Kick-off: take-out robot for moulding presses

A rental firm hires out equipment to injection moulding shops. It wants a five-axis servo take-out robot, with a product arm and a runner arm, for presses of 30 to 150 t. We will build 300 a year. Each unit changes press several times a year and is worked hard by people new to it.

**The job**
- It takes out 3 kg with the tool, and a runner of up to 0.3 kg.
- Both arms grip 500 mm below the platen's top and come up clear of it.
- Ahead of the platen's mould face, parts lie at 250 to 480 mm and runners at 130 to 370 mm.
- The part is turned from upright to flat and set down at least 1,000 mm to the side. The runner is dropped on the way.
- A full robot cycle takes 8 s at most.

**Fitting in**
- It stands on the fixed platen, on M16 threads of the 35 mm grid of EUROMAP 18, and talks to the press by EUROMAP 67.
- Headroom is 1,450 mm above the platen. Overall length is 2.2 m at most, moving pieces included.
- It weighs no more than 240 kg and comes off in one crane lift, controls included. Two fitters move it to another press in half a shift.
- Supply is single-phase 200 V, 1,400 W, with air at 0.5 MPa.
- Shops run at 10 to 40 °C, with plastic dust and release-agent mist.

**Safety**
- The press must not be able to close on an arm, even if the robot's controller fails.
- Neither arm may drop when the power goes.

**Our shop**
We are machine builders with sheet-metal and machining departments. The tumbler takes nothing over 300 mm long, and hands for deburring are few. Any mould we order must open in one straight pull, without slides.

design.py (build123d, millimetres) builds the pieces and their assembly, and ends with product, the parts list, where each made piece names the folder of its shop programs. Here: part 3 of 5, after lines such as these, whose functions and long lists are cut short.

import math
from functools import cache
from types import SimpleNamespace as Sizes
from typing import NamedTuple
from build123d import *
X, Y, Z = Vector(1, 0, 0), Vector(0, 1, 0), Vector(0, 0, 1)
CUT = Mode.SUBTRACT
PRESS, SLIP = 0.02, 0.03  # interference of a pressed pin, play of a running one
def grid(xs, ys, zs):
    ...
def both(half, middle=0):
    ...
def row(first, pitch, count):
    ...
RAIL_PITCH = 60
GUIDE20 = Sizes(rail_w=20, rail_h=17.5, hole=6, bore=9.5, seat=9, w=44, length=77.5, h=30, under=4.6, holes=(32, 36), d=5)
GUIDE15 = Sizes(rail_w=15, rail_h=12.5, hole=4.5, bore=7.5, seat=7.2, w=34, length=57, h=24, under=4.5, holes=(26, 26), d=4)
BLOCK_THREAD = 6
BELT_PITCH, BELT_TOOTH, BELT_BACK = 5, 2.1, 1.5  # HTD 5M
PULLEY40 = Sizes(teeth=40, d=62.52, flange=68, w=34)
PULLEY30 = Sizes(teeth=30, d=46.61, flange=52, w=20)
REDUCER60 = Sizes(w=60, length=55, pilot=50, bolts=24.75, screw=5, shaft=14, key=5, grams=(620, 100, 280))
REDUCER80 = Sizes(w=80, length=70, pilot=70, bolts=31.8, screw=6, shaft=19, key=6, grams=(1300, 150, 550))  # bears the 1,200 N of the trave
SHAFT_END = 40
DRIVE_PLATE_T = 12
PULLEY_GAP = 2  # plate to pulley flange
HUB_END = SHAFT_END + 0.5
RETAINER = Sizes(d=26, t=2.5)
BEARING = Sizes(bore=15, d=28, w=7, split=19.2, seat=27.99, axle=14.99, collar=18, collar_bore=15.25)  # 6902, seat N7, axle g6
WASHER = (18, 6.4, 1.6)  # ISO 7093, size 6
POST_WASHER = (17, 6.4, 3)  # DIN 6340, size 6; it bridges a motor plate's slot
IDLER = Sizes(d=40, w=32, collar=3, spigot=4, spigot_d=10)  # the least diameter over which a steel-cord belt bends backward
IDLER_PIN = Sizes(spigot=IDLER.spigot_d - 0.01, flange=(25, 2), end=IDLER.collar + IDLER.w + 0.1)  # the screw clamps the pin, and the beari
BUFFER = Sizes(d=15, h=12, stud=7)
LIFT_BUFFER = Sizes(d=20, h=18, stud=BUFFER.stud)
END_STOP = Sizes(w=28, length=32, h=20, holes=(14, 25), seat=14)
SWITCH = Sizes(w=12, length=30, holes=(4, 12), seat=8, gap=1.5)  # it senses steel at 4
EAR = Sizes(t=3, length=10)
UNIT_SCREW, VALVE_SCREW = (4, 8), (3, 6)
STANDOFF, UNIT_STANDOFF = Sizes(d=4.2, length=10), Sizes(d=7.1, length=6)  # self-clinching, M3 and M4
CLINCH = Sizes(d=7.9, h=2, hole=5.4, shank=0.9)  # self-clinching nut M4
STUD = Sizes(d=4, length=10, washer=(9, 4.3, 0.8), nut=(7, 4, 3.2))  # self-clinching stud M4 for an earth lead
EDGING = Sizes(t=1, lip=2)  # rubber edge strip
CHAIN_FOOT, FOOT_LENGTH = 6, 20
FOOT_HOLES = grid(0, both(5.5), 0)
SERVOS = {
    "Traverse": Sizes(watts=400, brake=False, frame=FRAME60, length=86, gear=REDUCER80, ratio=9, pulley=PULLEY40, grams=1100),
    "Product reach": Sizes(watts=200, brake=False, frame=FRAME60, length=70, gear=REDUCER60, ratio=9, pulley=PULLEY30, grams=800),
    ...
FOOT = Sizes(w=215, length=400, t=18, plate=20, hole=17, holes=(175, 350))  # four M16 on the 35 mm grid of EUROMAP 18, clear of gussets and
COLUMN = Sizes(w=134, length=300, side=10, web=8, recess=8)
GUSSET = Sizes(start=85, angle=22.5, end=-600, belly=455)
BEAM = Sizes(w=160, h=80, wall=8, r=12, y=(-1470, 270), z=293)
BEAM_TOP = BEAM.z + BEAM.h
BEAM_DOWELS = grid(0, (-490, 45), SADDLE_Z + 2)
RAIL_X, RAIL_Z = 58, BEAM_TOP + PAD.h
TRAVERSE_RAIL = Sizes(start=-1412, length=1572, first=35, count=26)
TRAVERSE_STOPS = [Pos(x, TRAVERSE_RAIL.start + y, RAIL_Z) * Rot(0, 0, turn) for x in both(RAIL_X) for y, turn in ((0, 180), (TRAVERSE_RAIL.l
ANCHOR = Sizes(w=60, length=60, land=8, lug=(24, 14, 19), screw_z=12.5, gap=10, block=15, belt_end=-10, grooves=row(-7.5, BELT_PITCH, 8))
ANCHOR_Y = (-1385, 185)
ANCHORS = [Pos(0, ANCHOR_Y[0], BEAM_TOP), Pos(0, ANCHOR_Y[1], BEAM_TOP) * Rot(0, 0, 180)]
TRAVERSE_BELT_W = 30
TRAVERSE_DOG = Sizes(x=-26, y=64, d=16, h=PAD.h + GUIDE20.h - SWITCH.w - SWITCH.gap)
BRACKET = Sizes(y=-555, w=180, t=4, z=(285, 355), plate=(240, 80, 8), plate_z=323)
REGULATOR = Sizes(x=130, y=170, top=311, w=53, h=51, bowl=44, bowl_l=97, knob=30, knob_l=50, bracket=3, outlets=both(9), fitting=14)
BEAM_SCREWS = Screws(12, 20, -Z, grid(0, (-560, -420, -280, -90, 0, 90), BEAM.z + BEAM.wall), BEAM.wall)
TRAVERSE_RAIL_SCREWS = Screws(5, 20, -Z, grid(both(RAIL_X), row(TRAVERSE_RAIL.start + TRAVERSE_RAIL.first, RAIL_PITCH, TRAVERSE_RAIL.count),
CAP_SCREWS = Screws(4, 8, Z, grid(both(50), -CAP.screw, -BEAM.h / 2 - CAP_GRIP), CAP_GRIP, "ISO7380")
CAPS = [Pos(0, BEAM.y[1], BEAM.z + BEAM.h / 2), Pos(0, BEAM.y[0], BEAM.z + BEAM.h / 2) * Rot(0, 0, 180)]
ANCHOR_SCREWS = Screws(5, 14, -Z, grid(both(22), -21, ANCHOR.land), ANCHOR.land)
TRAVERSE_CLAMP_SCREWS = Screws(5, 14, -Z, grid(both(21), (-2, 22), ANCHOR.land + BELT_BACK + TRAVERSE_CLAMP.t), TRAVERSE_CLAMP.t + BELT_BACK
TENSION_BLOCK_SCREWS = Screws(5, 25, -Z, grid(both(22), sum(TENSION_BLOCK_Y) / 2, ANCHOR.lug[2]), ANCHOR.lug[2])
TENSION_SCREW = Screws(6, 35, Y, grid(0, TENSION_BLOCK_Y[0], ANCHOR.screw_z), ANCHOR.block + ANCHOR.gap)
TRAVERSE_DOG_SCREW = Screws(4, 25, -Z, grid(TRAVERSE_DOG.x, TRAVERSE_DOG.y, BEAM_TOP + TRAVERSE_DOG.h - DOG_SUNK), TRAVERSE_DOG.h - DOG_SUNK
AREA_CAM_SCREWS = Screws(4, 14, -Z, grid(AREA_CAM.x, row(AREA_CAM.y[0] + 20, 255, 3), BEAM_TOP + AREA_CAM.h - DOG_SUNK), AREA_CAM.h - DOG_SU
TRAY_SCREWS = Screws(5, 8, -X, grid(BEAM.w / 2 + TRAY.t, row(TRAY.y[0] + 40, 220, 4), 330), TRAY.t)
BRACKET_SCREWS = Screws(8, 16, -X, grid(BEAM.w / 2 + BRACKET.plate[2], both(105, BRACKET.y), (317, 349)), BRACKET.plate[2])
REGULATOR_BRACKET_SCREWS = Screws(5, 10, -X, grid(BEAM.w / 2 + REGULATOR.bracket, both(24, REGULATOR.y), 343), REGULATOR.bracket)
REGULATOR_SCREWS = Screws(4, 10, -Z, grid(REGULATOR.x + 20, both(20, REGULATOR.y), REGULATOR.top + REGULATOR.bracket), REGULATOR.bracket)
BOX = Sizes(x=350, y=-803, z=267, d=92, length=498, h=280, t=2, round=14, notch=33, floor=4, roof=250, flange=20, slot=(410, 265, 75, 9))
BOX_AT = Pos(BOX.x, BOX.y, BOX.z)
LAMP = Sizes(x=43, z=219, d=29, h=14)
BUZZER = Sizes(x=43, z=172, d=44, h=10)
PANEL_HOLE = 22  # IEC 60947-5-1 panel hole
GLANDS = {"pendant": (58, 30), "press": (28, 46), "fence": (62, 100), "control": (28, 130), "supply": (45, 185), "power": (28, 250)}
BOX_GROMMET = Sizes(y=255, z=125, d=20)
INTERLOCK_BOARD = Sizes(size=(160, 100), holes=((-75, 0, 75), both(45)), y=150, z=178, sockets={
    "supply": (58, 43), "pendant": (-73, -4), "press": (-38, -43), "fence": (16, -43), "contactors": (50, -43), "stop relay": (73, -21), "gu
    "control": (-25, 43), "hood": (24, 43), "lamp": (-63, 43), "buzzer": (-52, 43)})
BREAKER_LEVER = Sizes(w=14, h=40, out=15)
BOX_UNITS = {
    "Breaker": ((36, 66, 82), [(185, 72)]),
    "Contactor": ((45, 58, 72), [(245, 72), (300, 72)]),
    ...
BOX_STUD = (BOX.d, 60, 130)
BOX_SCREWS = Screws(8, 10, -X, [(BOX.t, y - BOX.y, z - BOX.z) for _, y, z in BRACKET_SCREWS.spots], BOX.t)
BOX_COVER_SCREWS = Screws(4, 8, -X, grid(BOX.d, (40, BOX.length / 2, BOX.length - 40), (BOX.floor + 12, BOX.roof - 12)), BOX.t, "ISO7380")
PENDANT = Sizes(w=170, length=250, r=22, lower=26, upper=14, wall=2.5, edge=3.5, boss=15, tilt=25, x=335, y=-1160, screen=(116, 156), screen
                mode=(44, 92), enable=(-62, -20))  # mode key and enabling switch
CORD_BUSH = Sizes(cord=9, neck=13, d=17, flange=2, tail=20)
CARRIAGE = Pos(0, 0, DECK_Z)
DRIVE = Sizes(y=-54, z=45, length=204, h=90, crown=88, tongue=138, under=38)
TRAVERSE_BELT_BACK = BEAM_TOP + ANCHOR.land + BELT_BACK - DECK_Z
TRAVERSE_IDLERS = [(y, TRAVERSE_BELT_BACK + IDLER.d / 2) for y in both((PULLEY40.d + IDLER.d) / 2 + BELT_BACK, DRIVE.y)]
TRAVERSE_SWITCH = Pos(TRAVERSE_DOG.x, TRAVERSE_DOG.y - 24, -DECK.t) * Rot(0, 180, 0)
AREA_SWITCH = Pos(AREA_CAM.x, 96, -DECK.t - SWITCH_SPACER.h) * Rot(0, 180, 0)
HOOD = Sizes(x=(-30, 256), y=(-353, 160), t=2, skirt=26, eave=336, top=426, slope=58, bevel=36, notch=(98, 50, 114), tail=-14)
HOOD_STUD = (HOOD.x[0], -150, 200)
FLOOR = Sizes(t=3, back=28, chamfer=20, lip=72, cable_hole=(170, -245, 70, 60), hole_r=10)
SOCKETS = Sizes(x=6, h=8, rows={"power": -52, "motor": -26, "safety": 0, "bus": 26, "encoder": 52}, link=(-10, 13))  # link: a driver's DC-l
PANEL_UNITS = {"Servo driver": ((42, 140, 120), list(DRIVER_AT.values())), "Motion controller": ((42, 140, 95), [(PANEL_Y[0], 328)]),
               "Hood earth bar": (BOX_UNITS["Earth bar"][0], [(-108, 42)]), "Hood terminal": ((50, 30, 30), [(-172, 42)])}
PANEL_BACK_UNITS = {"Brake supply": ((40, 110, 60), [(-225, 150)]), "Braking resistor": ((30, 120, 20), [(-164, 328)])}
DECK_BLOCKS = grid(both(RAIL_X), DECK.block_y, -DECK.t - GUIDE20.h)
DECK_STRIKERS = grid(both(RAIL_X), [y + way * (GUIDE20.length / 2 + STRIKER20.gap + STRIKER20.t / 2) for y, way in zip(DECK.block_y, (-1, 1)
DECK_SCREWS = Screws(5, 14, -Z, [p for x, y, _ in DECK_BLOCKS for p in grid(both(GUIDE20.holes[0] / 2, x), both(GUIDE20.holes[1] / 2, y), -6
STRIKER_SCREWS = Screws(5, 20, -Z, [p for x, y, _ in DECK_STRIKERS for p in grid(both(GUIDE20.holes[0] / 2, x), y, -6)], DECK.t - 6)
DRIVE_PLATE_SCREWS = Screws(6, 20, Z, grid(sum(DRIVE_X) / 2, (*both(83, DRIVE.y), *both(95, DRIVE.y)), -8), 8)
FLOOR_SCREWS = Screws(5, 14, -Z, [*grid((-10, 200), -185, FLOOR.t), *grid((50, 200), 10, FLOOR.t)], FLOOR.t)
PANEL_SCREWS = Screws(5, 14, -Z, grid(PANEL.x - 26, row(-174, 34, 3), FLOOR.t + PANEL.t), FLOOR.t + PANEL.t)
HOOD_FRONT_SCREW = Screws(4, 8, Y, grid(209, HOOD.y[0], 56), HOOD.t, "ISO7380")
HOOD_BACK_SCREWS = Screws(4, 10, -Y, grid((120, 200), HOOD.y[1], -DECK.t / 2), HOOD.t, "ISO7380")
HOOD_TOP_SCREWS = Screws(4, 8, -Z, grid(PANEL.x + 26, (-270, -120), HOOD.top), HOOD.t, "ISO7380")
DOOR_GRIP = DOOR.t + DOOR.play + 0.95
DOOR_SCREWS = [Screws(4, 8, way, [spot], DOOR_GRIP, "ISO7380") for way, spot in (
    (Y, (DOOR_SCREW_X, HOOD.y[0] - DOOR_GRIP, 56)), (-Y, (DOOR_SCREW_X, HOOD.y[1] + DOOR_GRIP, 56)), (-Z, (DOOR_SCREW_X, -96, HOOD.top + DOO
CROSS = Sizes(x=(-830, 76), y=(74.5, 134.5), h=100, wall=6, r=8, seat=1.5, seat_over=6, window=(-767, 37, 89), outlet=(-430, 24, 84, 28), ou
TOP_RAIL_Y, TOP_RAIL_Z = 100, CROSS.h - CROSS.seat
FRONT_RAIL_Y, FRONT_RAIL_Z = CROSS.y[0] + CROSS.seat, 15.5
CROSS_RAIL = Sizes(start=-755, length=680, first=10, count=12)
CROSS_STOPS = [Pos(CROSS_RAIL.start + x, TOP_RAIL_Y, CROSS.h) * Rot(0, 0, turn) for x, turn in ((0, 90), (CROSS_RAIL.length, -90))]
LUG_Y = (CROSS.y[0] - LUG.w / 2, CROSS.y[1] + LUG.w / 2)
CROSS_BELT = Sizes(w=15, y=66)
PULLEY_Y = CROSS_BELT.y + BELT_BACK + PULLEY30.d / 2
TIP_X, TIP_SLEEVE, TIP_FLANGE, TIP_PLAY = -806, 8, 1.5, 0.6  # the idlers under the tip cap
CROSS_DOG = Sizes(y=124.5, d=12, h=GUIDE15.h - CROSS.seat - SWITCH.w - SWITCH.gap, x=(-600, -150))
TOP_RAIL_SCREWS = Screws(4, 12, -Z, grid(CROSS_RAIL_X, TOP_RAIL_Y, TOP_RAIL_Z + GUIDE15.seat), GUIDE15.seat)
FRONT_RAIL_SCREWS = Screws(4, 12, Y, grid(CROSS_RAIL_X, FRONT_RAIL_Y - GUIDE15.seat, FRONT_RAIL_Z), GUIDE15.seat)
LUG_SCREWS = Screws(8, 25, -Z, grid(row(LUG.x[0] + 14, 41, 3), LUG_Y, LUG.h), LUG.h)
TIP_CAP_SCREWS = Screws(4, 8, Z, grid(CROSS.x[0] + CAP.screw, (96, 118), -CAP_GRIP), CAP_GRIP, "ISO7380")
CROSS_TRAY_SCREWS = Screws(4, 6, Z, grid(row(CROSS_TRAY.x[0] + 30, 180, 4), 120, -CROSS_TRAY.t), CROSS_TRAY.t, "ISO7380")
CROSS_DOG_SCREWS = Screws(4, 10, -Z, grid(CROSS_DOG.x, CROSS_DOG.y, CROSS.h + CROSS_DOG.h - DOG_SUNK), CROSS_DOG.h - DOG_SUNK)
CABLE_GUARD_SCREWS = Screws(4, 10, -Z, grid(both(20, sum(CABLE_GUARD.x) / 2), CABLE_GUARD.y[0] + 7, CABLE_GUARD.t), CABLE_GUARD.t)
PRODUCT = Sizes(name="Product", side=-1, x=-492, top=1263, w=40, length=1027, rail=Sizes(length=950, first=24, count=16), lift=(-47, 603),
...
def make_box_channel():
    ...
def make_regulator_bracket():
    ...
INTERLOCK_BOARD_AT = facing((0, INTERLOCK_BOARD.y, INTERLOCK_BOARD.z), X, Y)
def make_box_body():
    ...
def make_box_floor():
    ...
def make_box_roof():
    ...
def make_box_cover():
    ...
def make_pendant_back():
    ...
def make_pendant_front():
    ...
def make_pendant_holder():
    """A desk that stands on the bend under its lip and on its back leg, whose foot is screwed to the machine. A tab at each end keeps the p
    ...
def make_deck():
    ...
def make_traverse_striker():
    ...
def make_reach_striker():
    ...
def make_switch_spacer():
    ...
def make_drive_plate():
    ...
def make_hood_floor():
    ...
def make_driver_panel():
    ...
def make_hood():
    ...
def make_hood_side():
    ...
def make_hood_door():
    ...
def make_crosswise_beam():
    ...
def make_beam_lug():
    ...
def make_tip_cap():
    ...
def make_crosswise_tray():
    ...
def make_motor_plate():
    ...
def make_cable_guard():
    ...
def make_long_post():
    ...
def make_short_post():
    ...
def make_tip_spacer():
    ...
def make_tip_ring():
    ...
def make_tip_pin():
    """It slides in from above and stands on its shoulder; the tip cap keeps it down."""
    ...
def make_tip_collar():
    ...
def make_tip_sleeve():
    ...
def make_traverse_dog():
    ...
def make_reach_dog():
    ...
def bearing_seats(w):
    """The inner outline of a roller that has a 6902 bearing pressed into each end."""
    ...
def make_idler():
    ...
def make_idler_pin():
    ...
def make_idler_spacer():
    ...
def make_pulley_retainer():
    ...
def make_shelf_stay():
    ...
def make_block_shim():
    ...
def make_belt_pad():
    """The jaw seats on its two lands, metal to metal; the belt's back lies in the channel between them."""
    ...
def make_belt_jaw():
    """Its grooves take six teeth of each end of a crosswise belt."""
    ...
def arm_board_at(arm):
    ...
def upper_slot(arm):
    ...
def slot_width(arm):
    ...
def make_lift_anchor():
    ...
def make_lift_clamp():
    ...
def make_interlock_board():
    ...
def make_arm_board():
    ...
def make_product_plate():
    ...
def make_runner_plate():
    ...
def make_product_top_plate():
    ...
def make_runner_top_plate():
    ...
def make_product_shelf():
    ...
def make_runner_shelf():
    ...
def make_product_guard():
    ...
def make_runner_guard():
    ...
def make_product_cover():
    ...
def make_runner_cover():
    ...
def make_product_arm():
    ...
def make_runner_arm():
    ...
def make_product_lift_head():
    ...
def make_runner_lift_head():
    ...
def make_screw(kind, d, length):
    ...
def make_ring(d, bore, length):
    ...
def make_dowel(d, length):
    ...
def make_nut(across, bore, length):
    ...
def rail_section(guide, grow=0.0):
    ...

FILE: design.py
def make_rail(guide, size):
    """A profile rail along +y."""
    spots = grid(0, row(size.first, RAIL_PITCH, size.count), 0)
    with BuildPart() as rail:
        prism("y", (0, size.length), rail_section(guide))
        drill(spots, Z, guide.hole, guide.rail_h)
        drill(spots, Z, guide.bore, guide.rail_h, guide.seat)
    return rail.part


def block_holes(guide):
    return grid(both(guide.holes[0] / 2), both(guide.holes[1] / 2), guide.h)


def make_guide_block(guide):
    with BuildPart() as runner:
        block(both(guide.w / 2), both(guide.length / 3), (guide.under, guide.h))
        block(both(guide.w / 2 - 0.5), both(guide.length / 2), (guide.under, guide.h - 1))  # return caps and wipers
        prism("y", both(guide.length / 2), rail_section(guide, 0.03), CUT)
        drill(block_holes(guide), -Z, guide.d, BLOCK_THREAD)
    return runner.part


def keyed(d, key, z, mode=Mode.ADD, play=0.0):
    """A shaft with its parallel key (DIN 6885), or the bore that takes both."""
    disc(d + play, z, mode)
    block((0, d / 2 + 0.4 * key + 5 * play), both((key + play) / 2), z, mode)


def plug_spots(servo):
    """The power plug and the encoder plug on top of a motor, in the reducer's frame."""
    back = -servo.gear.length - servo.length
    z = back + 24 if not servo.brake else -(CROSS_CHAIN_Y - PLATE_Y[1])
    return [(0, servo.frame.w / 2 + 8, z + 10), (0, servo.frame.w / 2 + 8, z - 10)]


def make_motor(servo):
    frame, front = servo.frame, -servo.gear.length
    back, half, corner = front - servo.length, frame.w / 2, frame.w / 2 - frame.bolts + 5.5
    octagon = lambda h, c: [(h, c - h), (h, h - c), (h - c, h), (c - h, h), (-h, h - c), (-h, c - h), (c - h, -h), (h - c, -h)]
    with BuildPart() as case:
        prism("z", (front - frame.flange, front), rectangle(both(half), both(half), 3))
        prism("z", (back + 18, front - frame.flange), octagon(half, 1.6 * corner))
        prism("z", (back, back + 18), octagon(half - 2, 1.5 * corner))  # encoder cap
        disc(frame.pilot, (front, front + 2.5))
        for x, y, z in plug_spots(servo):
            block(both(9, x), (half - 3, y), both(7, z))
        disc(0.55 * frame.w + 1, (back + 21, front - 9), CUT)
        disc(frame.shaft + 0.05, (back + 5, front + 2.5), CUT)
        clear(motor_screws(servo))
    return case.part


def make_rotor(servo):
    frame, front = servo.frame, -servo.gear.length
    back = front - servo.length
    with BuildPart() as rotor:
        disc(frame.shaft, (back + 6, front + 4))
        disc(0.55 * frame.w, (back + 21.1, front - 9.1))
        keyed(frame.shaft, frame.key, (front + 4, front + frame.shaft_l))
    return rotor.part


SUN_Z = (5, -22)  # from the reducer's back, and from its face
CARRIER_Z = (SUN_Z[1] + 1, -3)
PINION_D = 10


def make_reducer(servo):
    gear = servo.gear
    half, back = gear.w / 2, -gear.length
    with BuildPart() as case:
        for z in ((-16, 0), (back, back + 14)):
            prism("z", z, rectangle(both(half), both(half), 3))
        disc(gear.w - 1, (back, 0))
        disc(gear.pilot - SLIP, (0, 4))
        disc(servo.frame.pilot + SLIP, (back, back + 3), CUT)
        disc(24, (back, back + SUN_Z[0]), CUT)
        disc(28.1, (back + SUN_Z[0] - 0.1, SUN_Z[1] + 0.1), CUT)
        disc(20, (SUN_Z[1], CARRIER_Z[0]), CUT)
        disc(gear.pilot - 5.9, (CARRIER_Z[0] - 0.1, CARRIER_Z[1] + 0.1), CUT)
        disc(gear.shaft + 3.05, (CARRIER_Z[1], 4), CUT)
        tap(reducer_screws(gear))
        tap(motor_screws(servo))
    return case.part


def make_reducer_input(servo):
    frame, back = servo.frame, -servo.gear.length
    with BuildPart() as hub:
        disc(28, (back + SUN_Z[0], SUN_Z[1]))
        disc(PINION_D, (SUN_Z[1], CARRIER_Z[1] - 5))
        keyed(frame.shaft, frame.key, (back + SUN_Z[0], back + frame.shaft_l + 0.1), CUT, 0.02)
    return hub.part


def make_reducer_output(gear):
    shoulder = DRIVE_PLATE_T + PULLEY_GAP
    with BuildPart() as shaft:
        disc(gear.pilot - 6, CARRIER_Z)
        disc(gear.shaft + 3, (CARRIER_Z[1], shoulder))
        keyed(gear.shaft, gear.key, (shoulder, SHAFT_END))
        disc(PINION_D + 0.2, (CARRIER_Z[0], CARRIER_Z[1] - 4.8), CUT)
        tap(PULLEY_SCREW)
    return shaft.part


def make_pulley(size, gear):
    start, r = DRIVE_PLATE_T + PULLEY_GAP, size.d / 2
    with BuildPart() as pulley:
        with BuildSketch(Plane.XY.offset(start)):
            Circle(r)
            with PolarLocations(r - BELT_TOOTH + 1.6, size.teeth):
                Circle(1.6, mode=CUT)
        extrude(amount=size.w)
        for z in (start, start + size.w - 1):
            disc(size.flange, (z, z + 1))
        disc(28, (start, HUB_END))
        keyed(gear.shaft, gear.key, (start, HUB_END), CUT, 0.02)
        disc(RETAINER.d + 4, (HUB_END, HUB_END + 20), CUT)
    return pulley.part


def make_tip_idler():
    r, rim, w = PULLEY30.d / 2, PULLEY30.flange / 2, PULLEY30.w
    with BuildPart() as roller:
        turned([(rim, 0), (rim, TIP_FLANGE), (r, TIP_FLANGE), (r, w - TIP_FLANGE), (rim, w - TIP_FLANGE), (rim, w), *bearing_seats(w)])
        with BuildSketch(Plane.XY.offset(TIP_FLANGE)):
            with PolarLocations(r - BELT_TOOTH + 1.6, PULLEY30.teeth):
                Circle(1.6)
        extrude(amount=w - 2 * TIP_FLANGE, mode=CUT)
    return roller.part


def make_strand(length, w, first):
    """The straight length of an open belt along +y: its back on z = 0 to BELT_BACK, its teeth below."""
    teeth = [corner for y in row(first, BELT_PITCH, int((length - first - 1.4) // BELT_PITCH) + 1) for corner in ((y - 1.4, 0), (y - 0.9, -BELT_TOOTH), (y + 0.9, -BELT_TOOTH), (y + 1.4, 0))]
    with BuildPart() as strand:
        prism("x", both(w / 2), [(0, BELT_BACK), (0, 0), *teeth, (length, 0), (length, BELT_BACK)])
    return strand.part


def make_wrap(idlers, pulley, w):
    """The stretch of an open belt that the carriage lifts under two idlers and over its pulley. It travels with the carriage, so it is a part of its own;
    the strand runs along x with its back on y = 0, and the teeth that lie in the pulley are left off."""
    small, large = (IDLER.d + BELT_BACK) / 2, -(PULLEY40.d + BELT_BACK) / 2
    wheels = [(Vector(idlers[0], IDLER.d / 2), small), (Vector(*pulley), large), (Vector(idlers[1], IDLER.d / 2), small)]
    spans = [math.atan2((b - a).Y, (b - a).X) - math.asin((q - p) / (b - a).length) for (a, p), (b, q) in zip(wheels, wheels[1:])]
    headings = [0, *spans, 0]
    on = lambda centre, r, heading: centre + Vector(math.sin(heading), -math.cos(heading)) * r
    with BuildPart() as wrap:
        with BuildSketch(Plane.XY.offset(-w / 2)):
            with BuildLine():
                for k, (centre, r) in enumerate(wheels):
                    a, b = headings[k:k + 2]
                    ThreePointArc(on(centre, r, a), on(centre, r, (a + b) / 2), on(centre, r, b))
                    if k < 2:
                        Line(on(centre, r, b), on(*wheels[k + 1], b))
            trace(line_width=BELT_BACK)
        extrude(amount=w, dir=Z)
        block((idlers[0] - IDLER.d, idlers[1] + IDLER.d), (-5, 0.1), both(w), CUT)
    return wrap.part


def make_belt_loop(arm):
    """A crosswise belt, joined into a loop at its carriage's jaw."""
    with BuildPart() as loop:
        with BuildSketch(Plane.XY.offset(-CROSS_BELT.w / 2)):
            with Locations(((arm.root_x + TIP_X) / 2, 0)):
                SlotCenterToCenter(arm.root_x - TIP_X, PULLEY30.d + 2 * BELT_BACK)
                SlotCenterToCenter(arm.root_x - TIP_X, PULLEY30.d, mode=CUT)
        extrude(amount=CROSS_BELT.w)
    return loop.part


def make_chain(name):
    """A cable chain as one part: outer and inner side links in turn and two crossbars a link."""
    chain = CHAINS[name]
    w, h, t, bar = chain.size.w / 2, chain.size.h, chain.size.t, chain.size.bar
    line = chain_line(chain.corners, chain.radius)
    count = round(line.length / chain.size.pitch)
    pins = [line @ (k / count) for k in range(count + 1)]
    links = [Pos((a + b) / 2) * Rot(0, 0, math.degrees(math.atan2((b - a).Y, (b - a).X))) for a, b in zip(pins, pins[1:])]
    pitch, lap = line.length / count, min(h, line.length / count - 1)
    with BuildPart() as carrier:
        parts = []
        for turn in (0, 1):
            with BuildSketch() as plates:
                with Locations(*links[turn::2]):
                    RectangleRounded(pitch + lap, h - 0.4 * turn, 0.4 * h)
                for tip, way in ((pins[0], -(line % 0)), (pins[-1], line % 1)):
                    with Locations(Plane(tip + way * h, way, Z).location):
                        Rectangle(2 * h, 2 * h, mode=CUT)
                if turn == 0:
                    with Locations(*pins[1:-1]):
                        Circle(h / 6, mode=CUT)
            with BuildSketch() as bars:
                with Locations(*links[turn::2]):
                    with Locations((0, (h - bar) / 2 - 0.3), (0, (bar - h) / 2 + 0.3)):
                        Rectangle(pitch / 2, bar)
            parts += [extrude(Pos(0, 0, side * (w - turn * (t - 0.1))) * plates.sketch, t, dir=-side * Z, mode=Mode.PRIVATE) for side in (1, -1)]
            parts.append(extrude(Pos(0, 0, (turn + 0.5) * t - w) * bars.sketch, 2 * w - (2 * turn + 1) * t, dir=Z, mode=Mode.PRIVATE))
        add(parts)
        if chain.taper:
            tip, top = pins[0] - (line % 0), pins[0] - Vector(*chain.feet[0][0]) * (h / 2 + 1)
            prism("z", both(w + 1), [(p.X, p.Y) for p in (tip, top - (line % 0), top + (line % 0) * chain.taper)], CUT)
        with Locations(foot_at(chain, 0), foot_at(chain, 1)):
            Box(chain.size.w - t, FOOT_LENGTH, CHAIN_FOOT, align=(Align.CENTER, Align.CENTER, Align.MIN), mode=CUT)
    return carrier.part


def make_chain_foot(size):
    with BuildPart() as foot:
        block(both((size.w - size.t) / 2), both(FOOT_LENGTH / 2), (0, CHAIN_FOOT))
        drill(FOOT_HOLES, Z, 4, CHAIN_FOOT)
    return foot.part


def make_buffer(size):
    with BuildPart() as buffer:
        turned([(0, -size.stud), (2.5, -size.stud), (2.5, 0), (size.d / 2, 0), (size.d / 2, size.h, 2), (0, size.h)])
    return buffer.part


def make_end_stop():
    """It stands at a rail's end, wider and higher than the rail, and meets the carriage's striker with its steel face at y = 0."""
    with BuildPart() as stop:
        prism("z", (0, END_STOP.h), rectangle(both(END_STOP.w / 2), (0, END_STOP.length), 2))
        clear(END_STOP_SCREWS, END_STOP.h - END_STOP.seat)
    return stop.part


def make_clinch_nut():
    with BuildPart() as nut:
        disc(CLINCH.d, (0, CLINCH.h))
        disc(CLINCH.hole, (-CLINCH.shank, 0))
        disc(4, (-CLINCH.shank, CLINCH.h), CUT)
    return nut.part


def make_stud():
    with BuildPart() as stud:
        disc(STUD.d, (0, STUD.length))
        chamfer(stud.edges().sort_by(Axis.Z)[-1], 0.45)
    return stud.part


def make_edging(w, length, r, sheet):
    """A rubber channel round a cable hole, in a sheet that lies from z = 0 up."""
    def ring(grow, z, mode=Mode.ADD):
        with BuildSketch(Plane.XY.offset(z[0])) as rim:
            Circle(r + grow) if w == length == 2 * r else RectangleRounded(w + 2 * grow, length + 2 * grow, r + grow)
        extrude(rim.sketch, z[1] - z[0], mode=mode)

    with BuildPart() as edging:
        ring(0, (0, sheet))
        for z in ((-EDGING.t, 0), (sheet, sheet + EDGING.t)):
            ring(EDGING.lip, z)
        ring(-EDGING.t, (-EDGING.t, sheet + EDGING.t), CUT)
    return edging.part


def make_slot_grommet(w):
    """It lines a slot in an arm's wall, whose outside is at z = 0, and catches inside at the slot's two ends."""
    half, r, t, lip = CABLE_SLOT.length / 2, CABLE_SLOT.r, CABLE_SLOT.lining, EDGING.lip
    with BuildPart() as grommet:
        prism("z", (-EDGING.t, 0), rectangle(both(w / 2 + lip), both(half + lip), r + lip))
        prism("z", (0, ARM.wall), rectangle(both(w / 2), both(half), r))
        prism("z", (ARM.wall, ARM.wall + EDGING.t), rectangle(both(w / 2 - ARM.r), both(half + EDGING.t), r - ARM.r))
        prism("z", (-EDGING.t, ARM.wall + EDGING.t), rectangle(both(w / 2 - t), both(half - t), r - t), CUT)
    return grommet.part


def make_cord_bush():
    """The shells close on its neck; their outside is at z = 0."""
    b, inside = CORD_BUSH, -PENDANT.wall - 0.2
    with BuildPart() as bush:
        turned([(b.cord / 2, inside - b.flange), (b.d / 2, inside - b.flange), (b.d / 2, inside), (b.neck / 2, inside), (b.neck / 2, 0), (b.d / 2, 0), (b.d / 2, b.flange), (b.cord / 2 + 1, b.tail), (b.cord / 2, b.tail)])
    return bush.part


def make_switch():
    with BuildPart() as switch:
        block(both(SWITCH.w / 2), (0, SWITCH.length), (0, SWITCH.w))
        clear(SWITCH_SCREWS, SWITCH.w - SWITCH.seat)
    return switch.part


def make_unit(size, face="terminals", outlets=0):
    """An electric or pneumatic unit with two mounting ears; it carries terminals, a lever, plugs or air ports."""
    w, length, h = size
    with BuildPart() as unit:
        block(both(w / 2), both(length / 2), (0, h))
        block(both(min(w / 2, 15)), both(length / 2 + EAR.length), (0, EAR.t))
        clear(ear_screws(size, VALVE_SCREW if face == "ports" else UNIT_SCREW))
        if face in ("plugs", "driver"):
            for x, y in [(SOCKETS.x, y) for y in SOCKETS.rows.values()] + ([SOCKETS.link] if face == "driver" else []):
                block(both(7, x), both(9, y), (h, h + SOCKETS.h))
            for z in row(12, 9, int(h // 12)):  # heat sink
                block((-w / 2, 8 - w / 2), both(length / 2), (z, z + 5), CUT)
        elif face == "ports":
            ports = row(-5 * (w // 10 - 1), 10, w // 10)  # outlets in front; air inlets and exhaust silencers behind
            rod(grid(ports[:outlets], -length / 2, h - 10) + grid(ports, length / 2 + 8, h - 10), -Y, 9, 8)
            block(both(w / 2), both(1, length / 6), (h - 18, h), CUT)
        else:
            for way in (1, -1):
                block(both(w / 2), (way * (length / 2 - 12), way * length / 2), (0.7 * h, h), CUT)
                rod(grid(both(w / 4), way * (length / 2 - 6), 0.7 * h), Z, 6, 2)
        if face == "lever":
            block(both(BREAKER_LEVER.w / 2), both(BREAKER_LEVER.h / 2), (h, h + 7))
            block(both(BREAKER_LEVER.w / 2 - 2), (10, 16), (h, h + 4 + BREAKER_LEVER.out))
    return unit.part


def make_panel_device(d, h, behind, mushroom=False):
    """A lamp, buzzer, switch or stop button for a 22 mm panel hole; the panel's face is at z = 0."""
    head = [(14, 0), (14, 8), (9, 8), (9, h - 10), (d / 2, h - 10), (d / 2, h, 5)] if mushroom else [(d / 2, 0), (d / 2, h / 2), (d / 2 - 3, h / 2), (d / 2 - 3, h, 3)]
    with BuildPart() as device:
        turned([(0, -behind), (PANEL_HOLE / 2 - 1, -behind), (PANEL_HOLE / 2 - 1, -14), (PANEL_HOLE / 2, -14), (PANEL_HOLE / 2, 0), *head, (0, h)])
    return device.part


def make_gland():
    with BuildPart() as gland:
        turned([(5, -8), (8, -8), (8, 0), (7.6, 0), (7.6, 5.5), (10.6, 5.5), (10.6, 19), (7.6, 25), (5, 25)])
        add(make_nut(19, 10, 3.5))
    return gland.part


def make_regulator():
    r = REGULATOR
    with BuildPart() as unit:
        prism("z", (-r.h, 0), rectangle(both(r.w / 2), both(r.w / 2), 4))
        turned([(0, -r.h - r.bowl_l - 22), (6, -r.h - r.bowl_l - 22), (6, -r.h - r.bowl_l), (r.bowl / 2, -r.h - r.bowl_l, 6), (r.bowl / 2, -r.h),
                (r.knob / 2, -r.h), (r.knob / 2, 18), (r.knob / 2 - 2, 18), (r.knob / 2 - 2, r.knob_l, 3), (0, r.knob_l)])
        rod(grid(r.outlets, -r.w / 2, -r.h / 2), -Y, 13, r.fitting)  # push-in fittings for 6 and 8 mm tube
        rod([(r.w / 2, 0, -r.h / 2)], X, 15, r.fitting)
        block(both(3, 8), (r.bowl / 2 - 3, r.bowl / 2), (-r.h - r.bowl_l + 14, -r.h - 25), CUT)  # sight slot
        tap(moved(REGULATOR_SCREWS, Pos(-r.x, -r.y, -r.top)))
    return unit.part


WRIST_PORTS = [(WRIST_CYLINDER.d / 2 + 8, 0, z + 8) for z in (WRIST_CYLINDER.z[0] + 8, WRIST_CYLINDER.z[1] - 12)]


def make_wrist_barrel():
    c, (low, piston) = WRIST_CYLINDER, WRIST_CYLINDER.piston
    with BuildPart() as barrel:
        disc(c.d - 2, c.z)
        for z in (c.z[0], c.z[1] - 16):
            disc(c.d, (z, z + 16))
        block(both(8), both(10), (c.z[1], WRIST.eye_z))
        rod([(0, 0.2 - WRIST.gap / 2, WRIST.eye_z)], Y, 18, WRIST.gap - 0.4)
        drill([(0, -WRIST.gap / 2, WRIST.eye_z)], Y, WRIST.pin, WRIST.gap)
        for x, y, z in WRIST_PORTS:  # speed controllers
            rod([(c.d / 2 - 2, y, z - 8)], X, 10, 15)
            rod([(x, y, z - 8)], Z, 8, 8)
        for z in (66, 92):  # reed switches
            block((-c.d / 2 - 3, 2 - c.d / 2), both(3), (z - 8, z + 8))
        disc(c.bore, (low - c.spare, low + piston + c.stroke + c.spare), CUT)
        disc(c.rod + 0.05, (c.z[0], low), CUT)
    return barrel.part


def make_wrist_rod():
    c, (low, piston) = WRIST_CYLINDER, WRIST_CYLINDER.piston
    with BuildPart() as plunger:
        disc(c.bore - 0.05, (low, low + piston))
        disc(c.rod, (-WRIST.crank + 5, low))
        rod([(0, -c.rod / 2, -WRIST.crank)], Y, c.eye, c.rod)
        drill([(0, -c.rod / 2, -WRIST.crank)], Y, WRIST.pin + SLIP, c.rod)
    return plunger.part


GRIPPER_ELBOW = Sizes(y=-GRIPPER.w / 2 - 6, z=(37, 56), swivel=(30, 0), length=7)  # the lower one is turned aside, so that its tube passes the upper one
GRIPPER_PORTS = [(Vector(0, GRIPPER_ELBOW.y, z), Z.rotate(Axis.Y, -swivel)) for z, swivel in zip(GRIPPER_ELBOW.z, GRIPPER_ELBOW.swivel)]
GRIPPER_SWITCH = (8, -GRIPPER.w / 2 - 2, 60)


def make_gripper_barrel():
    low, piston = GRIPPER.piston
    with BuildPart() as barrel:
        prism("z", (GRIPPER.body[2], GRIPPER.top), rectangle(both(GRIPPER.t / 2), both(GRIPPER.w / 2), 2))
        for knee, way in GRIPPER_PORTS:
            rod([(knee.X, -GRIPPER.w / 2, knee.Z)], -Y, 8, 10)
            rod([knee], way, 7, GRIPPER_ELBOW.length)
        block(both(2, GRIPPER_SWITCH[0]), (-GRIPPER.w / 2 - 4, -GRIPPER.w / 2), (GRIPPER_SWITCH[2] - 20, GRIPPER_SWITCH[2]))
        disc(GRIPPER.bore, (low - GRIPPER.stroke - 0.2, low + piston + 0.2), CUT)
        disc(GRIPPER.rod + 0.05, (GRIPPER.body[2], low), CUT)
        tap(GRIPPER_BODY_SCREWS)
        clear(GRIPPER_SCREWS)
    return barrel.part


def make_gripper_rod():
    low, piston = GRIPPER.piston
    with BuildPart() as plunger:
        disc(GRIPPER.bore - 0.05, (low, low + piston))
        disc(GRIPPER.rod, (-4, low))
        for side in (1, -1):
            block((side * 3, side * 5), both(5), (-4, 12), CUT)
        drill([(-5, 0, GRIPPER_PIN_Z)], X, GRIPPER.pin - PRESS, 10)
    return plunger.part


def make_display():
    (w, length), top = PENDANT.screen, PENDANT.lower + PENDANT.upper - PENDANT.wall
    with BuildPart() as display:
        block(both(w / 2 + 5), both(length / 2 + 5), (top - 9, top))
        prism("z", (top, top + 1.5), rectangle(both(w / 2 - 0.4), both(length / 2 - 0.4), 2))
        block(both(40), both(60), (top - 18, top - 9))  # its processor card
    return display.part


def make_keypad():
    with BuildPart() as keypad:
        prism("z", (0, 0.8), rectangle(both(15), both(84), 3))
        with Locations((0, 0, 1.2)):
            with GridLocations(14, 20, *PENDANT.keys[::-1]):
                Box(10, 14, 1)
    return keypad.part


# ================================================================ every screw: its name, then each frame with the pattern in it
# Those on the moving axes and in the drives are set with medium threadlocker.
FLOOR_AT = Location()
P_CAR, R_CAR, P_ARM, R_ARM = carriage_at(PRODUCT), carriage_at(RUNNER), arm_at(PRODUCT), arm_at(RUNNER)
LIFT_ANCHORS = [arm_at(a) * on_flank(a, z) for a in ARMS for z in a.anchors]
LIFT_TENSIONERS = [arm_at(a) * on_flank(a, tension_z(a)) for a in ARMS]
FLAGS = [arm_at(a) * flag_at(a) for a in ARMS]
END_STOPS = [*TRAVERSE_STOPS, *(CARRIAGE * frame for frame in CROSS_STOPS)]
SWITCHES = [CARRIAGE * TRAVERSE_SWITCH, *(carriage_at(a) * f(a) for a in ARMS for f in (reach_switch, lift_switch))]
BOARDS = [(BOX_AT * INTERLOCK_BOARD_AT, INTERLOCK_BOARD), *((carriage_at(a) * arm_board_at(a), ARM_BOARD) for a in ARMS)]
UNITS = {
    **{name: (size, [BOX_AT * on_back_wall(*p) for p in places]) for name, (size, places) in BOX_UNITS.items()},
    **{name: (size, [CARRIAGE * on_panel(*p) for p in places]) for name, (size, places) in PANEL_UNITS.items()},
    **{name: (size, [CARRIAGE * on_panel(*p, -1) for p in places]) for name, (size, places) in PANEL_BACK_UNITS.items()},
    **{name: (SHELF_UNITS[name][0], [carriage_at(a) * on_shelf(a, *SHELF_UNITS[name][1])]) for a in ARMS for name in SHELF_LOAD[a.name]},
    "Tool coupler": (JUNCTION.block, [P_ARM * COUPLER_AT]),
}


def each(frames, pattern):
    return [(frame, pattern) for frame in frames]


def on_carriages(which):
    return [(carriage_at(a), getattr(carriage_screws(a), which)) for a in ARMS]


def on_arms(which):
    return [(arm_at(a), getattr(arm_screws(a), which)) for a in ARMS]


def on_units(names, screw=UNIT_SCREW):
    return [(frame, ear_screws(UNITS[name][0], screw)) for name in names for frame in UNITS[name][1]]


SCREWS = {
    "Beam screw": [(FLOOR_AT, BEAM_SCREWS)],
    "Traverse rail screw": [(FLOOR_AT, TRAVERSE_RAIL_SCREWS)],
    "End stop screw": each(END_STOPS, END_STOP_SCREWS),

    "Cap screw": [*each(CAPS, CAP_SCREWS), (CARRIAGE, TIP_CAP_SCREWS)],
    "Anchor screw": each(ANCHORS, ANCHOR_SCREWS),
    "Traverse clamp screw": each(ANCHORS, TRAVERSE_CLAMP_SCREWS),
    "Tension block screw": each(ANCHORS, TENSION_BLOCK_SCREWS),
    "Traverse tension screw": each(ANCHORS, TENSION_SCREW),
    "Traverse dog screw": [(FLOOR_AT, TRAVERSE_DOG_SCREW)],
    "Area cam screw": [(FLOOR_AT, AREA_CAM_SCREWS)],
    "Tray screw": [(FLOOR_AT, TRAY_SCREWS)],
    "Bracket screw": [(FLOOR_AT, BRACKET_SCREWS)],
    "Regulator bracket screw": [(FLOOR_AT, REGULATOR_BRACKET_SCREWS)],
    "Regulator screw": [(FLOOR_AT, REGULATOR_SCREWS)],
    "Box screw": [(BOX_AT, BOX_SCREWS)],
    "Box cover screw": [(BOX_AT, BOX_COVER_SCREWS)],
    "Box unit screw": on_units(BOX_UNITS),
    "Board screw": [(frame * Pos(0, 0, STANDOFF.length), board_screws(board)) for frame, board in BOARDS],
    "Pendant screw": [(PENDANT_AT, PENDANT_SCREWS)],
    "Deck screw": [(CARRIAGE, DECK_SCREWS)],
    "Striker screw": [(CARRIAGE, STRIKER_SCREWS)],
    "Area switch screw": [(CARRIAGE * AREA_SWITCH, AREA_SWITCH_SCREWS)],
    "Cable guard screw": [(CARRIAGE, CABLE_GUARD_SCREWS)],
    "Drive plate screw": [(CARRIAGE, DRIVE_PLATE_SCREWS)],
    "Floor screw": [(CARRIAGE, FLOOR_SCREWS)],
    "Panel screw": [(CARRIAGE, PANEL_SCREWS)],
    "Panel unit screw": on_units([*PANEL_UNITS, *PANEL_BACK_UNITS]),
    "Hood screw": [(CARRIAGE, s) for s in (HOOD_FRONT_SCREW, HOOD_TOP_SCREWS, *DOOR_SCREWS)],
    "Hood back screw": [(CARRIAGE, HOOD_BACK_SCREWS)],
    "Traverse reducer screw": [(DRIVES["Traverse"], reducer_screws(REDUCER80))],
    "Reducer screw": each([*DRIVES.values()][1:], reducer_screws(REDUCER60)),
    "Motor screw": [(frame, motor_screws(SERVOS[name])) for name, frame in DRIVES.items()],
    "Pulley screw": each(DRIVES.values(), PULLEY_SCREW),
    "Idler screw": each(IDLERS, IDLER_SCREW),
    "Switch screw": each(SWITCHES, SWITCH_SCREWS),
    "Crosswise rail screw": [(CARRIAGE, TOP_RAIL_SCREWS), (CARRIAGE, FRONT_RAIL_SCREWS)],
    "Lug screw": [(CARRIAGE, LUG_SCREWS)],
    "Crosswise tray screw": [(CARRIAGE, CROSS_TRAY_SCREWS)],
    "Reach dog screw": [(CARRIAGE, CROSS_DOG_SCREWS)],
    "Long post screw": [(CARRIAGE, post_screws(PRODUCT))],
    "Short post screw": [(CARRIAGE, post_screws(RUNNER))],
    "Post foot screw": [(CARRIAGE, post_foot_screws(a)) for a in ARMS],
    "Jack screw": each([CARRIAGE * reach_drive(a) for a in ARMS], JACK_SCREWS),
    "Lift block screw": on_carriages("lift_blocks"),
    "Front block screw": on_carriages("front_block"),
    "Top block screw": on_carriages("top_blocks"),
    "Reach striker screw": on_carriages("striker"),
    "Top plate screw": on_carriages("top_plate"),
    "Stay screw": on_carriages("stay"),
    "Shelf screw": on_carriages("shelf") + on_carriages("shelf_stay"),
    "Belt jaw screw": on_carriages("belt_clamp"),
    "Guard screw": on_carriages("guard"),
    "Cover screw": on_carriages("cover"),
    "Valve screw": on_units([name for a in ARMS for name in SHELF_LOAD[a.name]], VALVE_SCREW),
    "Arm rail screw": on_arms("rail"),
    "Chain bracket screw": on_arms("bracket"),
    "Lift tension screw": on_arms("tension"),
    "Lift head screw": [(frame, head_screws(a)) for frame, a in zip(LIFT_ANCHORS[::2], ARMS)],
    "Lift anchor screw": each(LIFT_ANCHORS[1::2], LIFT_ANCHOR_SCREWS) + each(LIFT_TENSIONERS, LIFT_BLOCK_SCREWS),
    "Lift clamp screw": each(LIFT_ANCHORS, LIFT_CLAMP_SCREWS),
    "Flag screw": each(FLAGS, FLAG_SCREWS),
    "Chain screw": [(chain.frame, foot_screws(chain, end)) for chain in CHAINS.values() for end in (0, 1)],
    "Junction screw": [(P_ARM, s) for s in JUNCTION_SCREWS],
    "Coupler screw": on_units(["Tool coupler"]),
    "Cheek screw": [(WRIST_AT, s) for s in CHEEK_SCREWS],
    "Tool plate screw": [(WRIST_AT, TOOL_PLATE_SCREWS)],
    "Wrist stop screw": [(WRIST_AT, s) for s in WRIST_STOP_SCREWS],
    "Gripper body screw": [(GRIPPER_AT, GRIPPER_BODY_SCREWS)],
    "Gripper screw": [(GRIPPER_AT, GRIPPER_SCREWS)],
}


def copies(piece, frames):
    return [frame * piece for frame in frames]


def screws(name):
    first = SCREWS[name][0][1]
    return copies(make_screw(first.kind, first.d, first.length), [frame * Plane(spot, z_dir=-s.way).location for frame, s in SCREWS[name] for spot in s.spots])


def units(name, face="terminals", outlets=0):
    return copies(make_unit(UNITS[name][0], face, outlets), UNITS[name][1])


def dowels(size, places, way=Z):
    """places: each frame with the spots in it from which a dowel runs that way."""
    return copies(make_dowel(*size), [frame * Plane(spot, z_dir=way).location for frame, spots in places for spot in spots])


def lifted(frames, *heights):
    return [frame * Pos(0, 0, z) for frame in frames for z in heights]


def nuts_of(frame, pattern, depth, side=1):
    """The frames of a pattern's nuts, so far under the heads; their bodies lie beyond the sheet (1) or before it (-1)."""
    return [frame * Plane(Vector(spot) + pattern.way * depth, z_dir=side * pattern.way).location for spot in pattern.spots]


def lift_strand(arm):
    start = facing((arm.side * (arm.w / 2 + LIFT_ANCHOR.land), LIFT_BELT_Y, arm.anchors[0] + LIFT_ANCHOR.length / 2), arm.side * X, -arm.side * Y)
    return arm_at(arm) * start * make_strand(arm.anchors[0] - arm.anchors[1] + LIFT_ANCHOR.length, LIFT_BELT_W, BELT_PITCH / 2)


def slot_grommets(arm):
    return copies(make_slot_grommet(slot_width(arm)), [arm_at(arm) * facing((0, -ARM.d / 2, z), Y, X) for z in (upper_slot(arm), CABLE_SLOT.lower)])


def lift_wrap(arm):
    back = idler_u(arm) - IDLER.d / 2
    return carriage_at(arm) * facing((arm.side * back, LIFT_BELT_Y, 0), arm.side * Y, Z) * make_wrap(PLATE.idler_z[::-1], (PLATE.motor_z, arm.motor_u - back), LIFT_BELT_W)


def small_blocks(arm):
    """The blocks of an arm carriage: two on the top rail, one on the front rail, two for the arm."""
    return [carriage_at(arm) * f for f in (*(facing((arm.side * u, TOP_RAIL_Y, 0), Z, -Y) for u in TOP_PLATE.blocks),
                                           facing((arm.side * PLATE.front_block, FRONT_RAIL_Y, FRONT_RAIL_Z - TOP_RAIL_Z), -Y, -Z),
                                           *(facing((0, ARM.d / 2, z), Y, X) for z in PLATE.block_z))]


def chain_feet(size):
    return [chain.frame * foot_at(chain, end) for chain in CHAINS.values() if chain.size is size for end in (0, 1)]


TIP_IDLERS = [CARRIAGE * tip_idler(a) for a in ARMS]
BEARINGS = lifted(IDLERS, IDLER.collar, IDLER.collar + IDLER.w - BEARING.w) + lifted(TIP_IDLERS, 0, PULLEY30.w - BEARING.w)
BUFFERS = [carriage_at(a) * f for a in ARMS for f in (reach_buffer(a), lift_buffers(a)[1])]
# The self-clinching nuts, each with its sheet
CLINCH_NUTS = [*zip(("Box floor", "Box roof") * 3, nuts_of(BOX_AT, BOX_COVER_SCREWS, 2 * BOX.t)), ("Hood floor", *nuts_of(CARRIAGE, HOOD_FRONT_SCREW, HOOD.t + FLOOR.t)),
               *(("Hood", *nuts_of(CARRIAGE, s, DOOR_GRIP, -1)) for s in DOOR_SCREWS), ("Product shelf", *nuts_of(P_CAR, cover_screws(PRODUCT, False), EAR.t + SHELF.t))]
EARTH_STUDS = [BOX_AT * facing(BOX_STUD, -X, Y), CARRIAGE * facing(HOOD_STUD, X, Y)]
WRIST_PINS = [WRIST_AT * facing((x, -WRIST.gap / 2 - WRIST.cheek, z), Y, X) for x, z in ((0, 0), (WRIST.crank, WRIST.eye_z))]
PANEL_DEVICES = [*(BOX_AT * facing((d.x, 0, d.z), -Y, X) for d in (LAMP, BUZZER)), *(PENDANT_AT * Pos(*spot, PENDANT.lower + PENDANT.upper) for spot in (PENDANT.stop, PENDANT.mode)),
                 PENDANT_AT * facing((*PENDANT.enable, 0), -Z, X)]
WRIST_STOP_NUTS = [WRIST_AT * facing((TOOL_PLATE.x[1], 0, WRIST_STOP.z), X, Y), WRIST_AT * Pos(WRIST_STOP.z, WRIST_STOP.y, WRIST_STOP.seat)]
GLAND_FRAMES = [BOX_AT * facing((x, y, BOX.floor), -Z, X) for x, y in GLANDS.values()]
JAWS = [GRIPPER_AT * Rot(0, 0, turn) * Pos(0, GRIPPER.pivot, 0) * Rot(-JAW.shut, 0, 0) for turn in (0, 180)]

if __name__ == "__main__":
    reducer60, input60, output = make_reducer(SERVOS["Product lift"]), make_reducer_input(SERVOS["Product lift"]), make_reducer_output(REDUCER60)
    traverse, product_reach, runner_reach, product_lift, runner_lift = DRIVES.values()
    assembly = Compound(children=[
        FLOOR_AT * make_base_foot(),  # Base foot-1
        *copies(make_base_side(), [Pos(x, 0, 0) for x in both((COLUMN.w - COLUMN.side) / 2)]),  # Base side
        *copies(make_base_web(), [Pos(0, y, FOOT.t) for y in both((COLUMN.length - COLUMN.web) / 2 - COLUMN.recess)]),  # Base web
        Pos(0, 3 - COLUMN.length / 2, GUSSET.start + 4) * Rot(-GUSSET.angle, 0, 0) * make_base_belly(),  # Base belly-1
        FLOOR_AT * make_base_saddle(),  # Base saddle-1
        *copies(make_dowel(10, 20), map(Pos, BEAM_DOWELS)),  # Beam dowel
        FLOOR_AT * make_traverse_beam(),  # Traverse beam-1
        *copies(make_rail_pad(), [Pos(x, 0, BEAM_TOP) for x in both(RAIL_X)]),  # Rail pad
        *copies(make_rail(GUIDE20, TRAVERSE_RAIL), [Pos(x, TRAVERSE_RAIL.start, RAIL_Z) for x in both(RAIL_X)]),  # Traverse rail
        *copies(make_end_cap(), CAPS),  # End cap
        *copies(make_traverse_anchor(), ANCHORS),  # Traverse anchor
        *copies(make_traverse_clamp(), ANCHORS),  # Traverse clamp
        *copies(make_tension_block(), ANCHORS),  # Tension block
        Pos(0, ANCHOR_Y[0] + ANCHOR.belt_end, BEAM_TOP + ANCHOR.land) * make_strand(ANCHOR_Y[1] - ANCHOR_Y[0] - 2 * ANCHOR.belt_end, TRAVERSE_BELT_W, ANCHOR.grooves[0] - ANCHOR.belt_end),  # Traverse belt-1
        Pos(TRAVERSE_DOG.x, TRAVERSE_DOG.y, BEAM_TOP) * make_traverse_dog(),  # Traverse dog-1
        FLOOR_AT * make_area_cam(),  # Area cam-1
        *copies(make_end_stop(), END_STOPS),  # End stop
        *copies(make_buffer(BUFFER), BUFFERS),  # Buffer
        *copies(make_buffer(LIFT_BUFFER), [carriage_at(a) * lift_buffers(a)[0] for a in ARMS]),  # Lift buffer
        FLOOR_AT * make_chain_tray(),  # Chain tray-1
        FLOOR_AT * make_regulator_bracket(),  # Regulator bracket-1
        Pos(REGULATOR.x, REGULATOR.y, REGULATOR.top) * make_regulator(),  # Filter regulator-1
        Pos(BEAM.w / 2, BRACKET.y, BRACKET.plate_z) * make_beam_plate(),  # Beam plate-1
        Pos(BEAM.w / 2 + BRACKET.plate[2], BRACKET.y, BRACKET.z[0]) * make_box_channel(),  # Box channel-1
        Pos(BOX.x - BRACKET.plate[2], BRACKET.y, BRACKET.plate_z) * make_box_plate(),  # Box plate-1
        BOX_AT * make_box_body(),  # Box body-1
        BOX_AT * make_box_floor(),  # Box floor-1
        BOX_AT * make_box_roof(),  # Box roof-1
        BOX_AT * make_box_cover(),  # Box cover-1
        *units("Breaker", "lever"),  # Breaker
        *units("Contactor"),  # Contactor
        *units("Earth bar"),  # Earth bar
        *units("Noise filter"),  # Noise filter
        *units("Control supply"),  # Control supply
        *units("Safety relay"),  # Safety relay
        BOX_AT * facing((0, BOX_GROMMET.y, BOX_GROMMET.z), X, Y) * make_edging(BOX_GROMMET.d, BOX_GROMMET.d, BOX_GROMMET.d / 2, BOX.t),  # Box grommet-1
        BOARDS[0][0] * Pos(0, 0, STANDOFF.length) * make_interlock_board(),  # Interlock board-1
        *copies(make_arm_board(), lifted([frame for frame, _ in BOARDS[1:]], STANDOFF.length)),  # Arm board
        *copies(make_ring(STANDOFF.d, 3, STANDOFF.length), [frame * Pos(p) for frame, board in BOARDS for p in standoff_spots(board)]),  # Standoff
        *copies(make_ring(UNIT_STANDOFF.d, 4, UNIT_STANDOFF.length), [BOX_AT * facing(spot, X, Y) for spot in unit_standoffs()]),  # Unit standoff
        *copies(make_clinch_nut(), [frame for _, frame in CLINCH_NUTS]),  # Clinch nut
        *copies(make_stud(), EARTH_STUDS),  # Earth stud
        *copies(make_ring(*STUD.washer), lifted(EARTH_STUDS, BOX.t)),  # Earth washer
        *copies(make_nut(*STUD.nut), lifted(EARTH_STUDS, BOX.t + STUD.washer[2])),  # Earth nut
        PANEL_DEVICES[0] * make_panel_device(LAMP.d, LAMP.h, 40),  # Power lamp-1
        PANEL_DEVICES[1] * make_panel_device(BUZZER.d, BUZZER.h, 30),  # Buzzer-1
        PANEL_DEVICES[2] * make_panel_device(32, 24, 32, True),  # Stop button-1
        PANEL_DEVICES[3] * make_panel_device(28, 8, 30),  # Mode switch-1
        PANEL_DEVICES[4] * make_panel_device(28, 12, 24),  # Enabling switch-1
        *copies(make_nut(27, PANEL_HOLE, 5), [f * Pos(0, 0, -5 - t) for f, t in zip(PANEL_DEVICES, (BOX.t, BOX.t, *[PENDANT.wall] * 3))]),  # Panel nut
        *copies(make_gland(), GLAND_FRAMES),  # Gland
        *copies(make_nut(20, 16, 5), lifted(GLAND_FRAMES, -5 - BOX.t)),  # Gland nut
        PENDANT_AT * make_pendant_holder(),  # Pendant holder-1
        PENDANT_AT * make_pendant_back(),  # Pendant back-1
        PENDANT_AT * make_pendant_front(),  # Pendant front-1
        PENDANT_AT * Pos(*PENDANT.screen_at) * make_display(),  # Touch screen-1
        PENDANT_AT * Pos(-62, -14, PENDANT.lower + PENDANT.upper) * make_keypad(),  # Keypad-1
        PENDANT_AT * facing((PENDANT.cord_x, PENDANT.length / 2, PENDANT.lower), Y, X) * make_cord_bush(),  # Cord bush-1
        *copies(make_guide_block(GUIDE20), [CARRIAGE * Pos(p) for p in DECK_BLOCKS]),  # Traverse block
        CARRIAGE * make_deck(),  # Deck-1
        *copies(make_traverse_striker(), [CARRIAGE * Pos(p) for p in DECK_STRIKERS]),  # Traverse striker
        CARRIAGE * AREA_SWITCH * make_switch_spacer(),  # Switch spacer-1
        CARRIAGE * make_cable_guard(),  # Cable guard-1
        CARRIAGE * make_drive_plate(),  # Drive plate-1
        CARRIAGE * facing((0, 0, TRAVERSE_BELT_BACK), X, Y) * make_wrap([y for y, _ in TRAVERSE_IDLERS], (DRIVE.y, DRIVE.z - TRAVERSE_BELT_BACK), TRAVERSE_BELT_W),  # Traverse belt wrap-1
        CARRIAGE * make_hood_floor(),  # Hood floor-1
        CARRIAGE * Pos(*FLOOR.cable_hole[:2]) * make_edging(*FLOOR.cable_hole[2:], FLOOR.hole_r, FLOOR.t),  # Floor edging-1
        CARRIAGE * make_driver_panel(),  # Driver panel-1
        *units("Servo driver", "driver"),  # Servo driver
        *units("Motion controller", "plugs"),  # Motion controller
        *units("Hood earth bar"),  # Hood earth bar
        *units("Hood terminal"),  # Hood terminal
        *units("Brake supply"),  # Brake supply
        *units("Braking resistor"),  # Braking resistor
        CARRIAGE * make_hood(),  # Hood-1
        CARRIAGE * make_hood_side(),  # Hood side-1
        CARRIAGE * make_hood_door(),  # Hood door-1
        traverse * make_motor(SERVOS["Traverse"]),  # Traverse motor-1
        traverse * make_rotor(SERVOS["Traverse"]),  # Traverse rotor-1
        traverse * make_reducer(SERVOS["Traverse"]),  # Traverse reducer-1
        traverse * make_reducer_input(SERVOS["Traverse"]),  # Traverse sun-1
        traverse * make_reducer_output(REDUCER80),  # Traverse output-1
        product_reach * make_motor(SERVOS["Product reach"]),  # Product reach motor-1
        product_reach * make_rotor(SERVOS["Product reach"]),  # Product reach rotor-1
        product_reach * reducer60,  # Product reach reducer-1
        product_reach * input60,  # Product reach sun-1
        product_reach * output,  # Product reach output-1
        runner_reach * make_motor(SERVOS["Runner reach"]),  # Runner reach motor-1
        runner_reach * make_rotor(SERVOS["Runner reach"]),  # Runner reach rotor-1
        runner_reach * make_reducer(SERVOS["Runner reach"]),  # Runner reach reducer-1
        runner_reach * make_reducer_input(SERVOS["Runner reach"]),  # Runner reach sun-1
        runner_reach * output,  # Runner reach output-1
        product_lift * make_motor(SERVOS["Product lift"]),  # Product lift motor-1
        product_lift * make_rotor(SERVOS["Product lift"]),  # Product lift rotor-1
        product_lift * reducer60,  # Product lift reducer-1
        product_lift * input60,  # Product lift sun-1
        product_lift * output,  # Product lift output-1
        runner_lift * make_motor(SERVOS["Runner lift"]),  # Runner lift motor-1
        runner_lift * make_rotor(SERVOS["Runner lift"]),  # Runner lift rotor-1
        runner_lift * reducer60,  # Runner lift reducer-1
        runner_lift * input60,  # Runner lift sun-1
        runner_lift * output,  # Runner lift output-1
        traverse * make_pulley(PULLEY40, REDUCER80),  # Traverse pulley-1
        *copies(make_pulley(PULLEY40, REDUCER60), (product_lift, runner_lift)),  # Large pulley
        *copies(make_pulley(PULLEY30, REDUCER60), (product_reach, runner_reach)),  # Small pulley
        *copies(make_pulley_retainer(), lifted(DRIVES.values(), HUB_END)),  # Pulley retainer
        *copies(make_idler(), lifted(IDLERS, IDLER.collar)),  # Idler
        *copies(make_idler_pin(), IDLERS),  # Idler pin
        *copies(make_idler_spacer(), lifted(IDLERS, IDLER.collar + BEARING.w)),  # Idler spacer
        *copies(make_ring(*WASHER), lifted(IDLERS, IDLER_PIN.end)),  # Idler washer

        *copies(make_ring(BEARING.split, BEARING.bore, BEARING.w), BEARINGS),  # Inner ring
        *copies(make_ring(BEARING.d, BEARING.split + 0.1, BEARING.w), BEARINGS),  # Outer ring
        *copies(make_switch(), [*SWITCHES, CARRIAGE * AREA_SWITCH]),  # Proximity switch
        CARRIAGE * make_crosswise_beam(),  # Crosswise beam-1
        *copies(make_beam_lug(), [CARRIAGE * Pos(0, y, 0) for y in LUG_Y]),  # Beam lug
        *copies(make_rail(GUIDE15, CROSS_RAIL), [CARRIAGE * facing((CROSS_RAIL.start, TOP_RAIL_Y, TOP_RAIL_Z), Z, -Y), CARRIAGE * facing((CROSS_RAIL.start, FRONT_RAIL_Y, FRONT_RAIL_Z), -Y, -Z)]),  # Crosswise rail
        *copies(make_tip_idler(), TIP_IDLERS),  # Tip idler
        CARRIAGE * Pos(TIP_X, PULLEY_Y, 0) * make_tip_pin(),  # Tip pin-1
        *copies(make_tip_spacer(), lifted(TIP_IDLERS, BEARING.w)),  # Tip spacer
        TIP_IDLERS[1] * Pos(0, 0, PULLEY30.w) * make_tip_ring(),  # Tip ring-1
        TIP_IDLERS[0] * Pos(0, 0, PULLEY30.w) * make_tip_collar(),  # Tip collar-1
        CARRIAGE * facing((CROSS.outlet[0], CROSS.y[1], CROSS.outlet[1]), -Y, X) * make_edging(*CROSS.outlet[2:], CROSS.outlet_r, CROSS.wall),  # Beam edging-1
        CARRIAGE * Pos(TIP_X, PULLEY_Y, CROSS.wall) * make_tip_sleeve(),  # Tip sleeve-1
        CARRIAGE * make_tip_cap(),  # Tip cap-1
        CARRIAGE * make_crosswise_tray(),  # Crosswise tray-1
        *copies(make_reach_dog(), [CARRIAGE * Pos(x, CROSS_DOG.y, CROSS.h) for x in CROSS_DOG.x]),  # Reach dog
        *copies(make_motor_plate(), (product_reach, runner_reach)),  # Motor plate
        *copies(make_long_post(), [CARRIAGE * Pos(p) for p in post_spots(PRODUCT)]),  # Long post
        *copies(make_short_post(), [CARRIAGE * Pos(p) for p in post_spots(RUNNER)]),  # Short post
        *copies(make_ring(*POST_WASHER), [CARRIAGE * Pos(p) for a in ARMS for p in post_spots(a, post_length(a) + DRIVE_PLATE_T)]),  # Post washer
        CARRIAGE * Pos(0, PULLEY_Y, TOP_RAIL_Z + PRODUCT.cross_belt_z) * make_belt_loop(PRODUCT),  # Product reach belt-1
        CARRIAGE * Pos(0, PULLEY_Y, TOP_RAIL_Z + RUNNER.cross_belt_z) * make_belt_loop(RUNNER),  # Runner reach belt-1
        *copies(make_guide_block(GUIDE15), small_blocks(PRODUCT) + small_blocks(RUNNER)),  # Small block
        P_CAR * make_product_plate(),  # Product plate-1
        R_CAR * make_runner_plate(),  # Runner plate-1
        P_CAR * make_product_top_plate(),  # Product top plate-1
        R_CAR * make_runner_top_plate(),  # Runner top plate-1
        *copies(make_shelf_stay(), [carriage_at(a) * Pos(a.side * STAY.u, 0, 0) for a in ARMS]),  # Shelf stay
        *copies(make_belt_pad(), [carriage_at(a) * Pos(a.side * BELT_CLAMP.u, PLATE_Y[1], a.cross_belt_z) for a in ARMS]),  # Belt pad
        *copies(make_belt_jaw(), [carriage_at(a) * Pos(a.side * BELT_CLAMP.u, CROSS_BELT.y + BELT_BACK, a.cross_belt_z) for a in ARMS]),  # Belt jaw
        *dowels(BELT_CLAMP.dowel, [(carriage_at(a), clamp_dowels(a)) for a in ARMS], Y),  # Belt jaw dowel
        *copies(make_block_shim(), [carriage_at(a) * Pos(a.side * PLATE.front_block, PLATE_Y[1], FRONT_RAIL_Z - TOP_RAIL_Z) for a in ARMS]),  # Block shim
        *copies(make_reach_striker(), [carriage_at(a) * reach_striker(a) for a in ARMS]),  # Reach striker
        P_CAR * make_product_shelf(),  # Product shelf-1
        R_CAR * make_runner_shelf(),  # Runner shelf-1
        *copies(make_edging(*SHELF.hole, SHELF.hole_r, SHELF.t), [carriage_at(a) * Pos(a.side * a.motor_u, CROSS_CHAIN_Y, PLATE.top) for a in ARMS]),  # Shelf edging
        *copies(make_edging(SHELF.lead_hole[2], SHELF.lead_hole[2], SHELF.lead_hole[2] / 2, SHELF.t), [carriage_at(a) * Pos(a.side * SHELF.lead_hole[0], SHELF.lead_hole[1], PLATE.top) for a in ARMS]),  # Grommet
        *units("Valve block", "ports", 3),  # Valve block
        *units("Vacuum ejector", "ports", 1),  # Vacuum ejector
        *units("Gripper valve", "ports", 2),  # Gripper valve
        P_CAR * make_product_guard(),  # Product guard-1
        R_CAR * make_runner_guard(),  # Runner guard-1
        P_CAR * make_product_cover(),  # Product cover-1
        R_CAR * make_runner_cover(),  # Runner cover-1
        P_ARM * make_product_arm(),  # Product arm-1
        R_ARM * make_runner_arm(),  # Runner arm-1
        *slot_grommets(PRODUCT),  # Product arm grommet
        *slot_grommets(RUNNER),  # Runner arm grommet
        P_ARM * facing((PRODUCT.w / 2, CABLE_SLOT.flank_y, CABLE_SLOT.flank), -X, Y) * make_slot_grommet(CABLE_SLOT.flank_w),  # Flank grommet-1
        P_ARM * facing((0, ARM.d / 2, 0), Y, X) * make_rail(GUIDE15, PRODUCT.rail),  # Product rail-1
        R_ARM * facing((0, ARM.d / 2, 0), Y, X) * make_rail(GUIDE15, RUNNER.rail),  # Runner rail-1
        LIFT_ANCHORS[0] * make_product_lift_head(),  # Product lift head-1
        LIFT_ANCHORS[2] * make_runner_lift_head(),  # Runner lift head-1
        *dowels(LIFT_HEAD.dowel, zip(LIFT_ANCHORS[::2], map(head_dowels, ARMS))),  # Head dowel
        *dowels(TENSIONER_DOWEL, each(LIFT_TENSIONERS, TENSIONER_DOWELS)),  # Tensioner dowel
        *copies(make_lift_anchor(), LIFT_ANCHORS[1::2]),  # Lift anchor
        *copies(make_lift_clamp(), LIFT_ANCHORS),  # Lift clamp
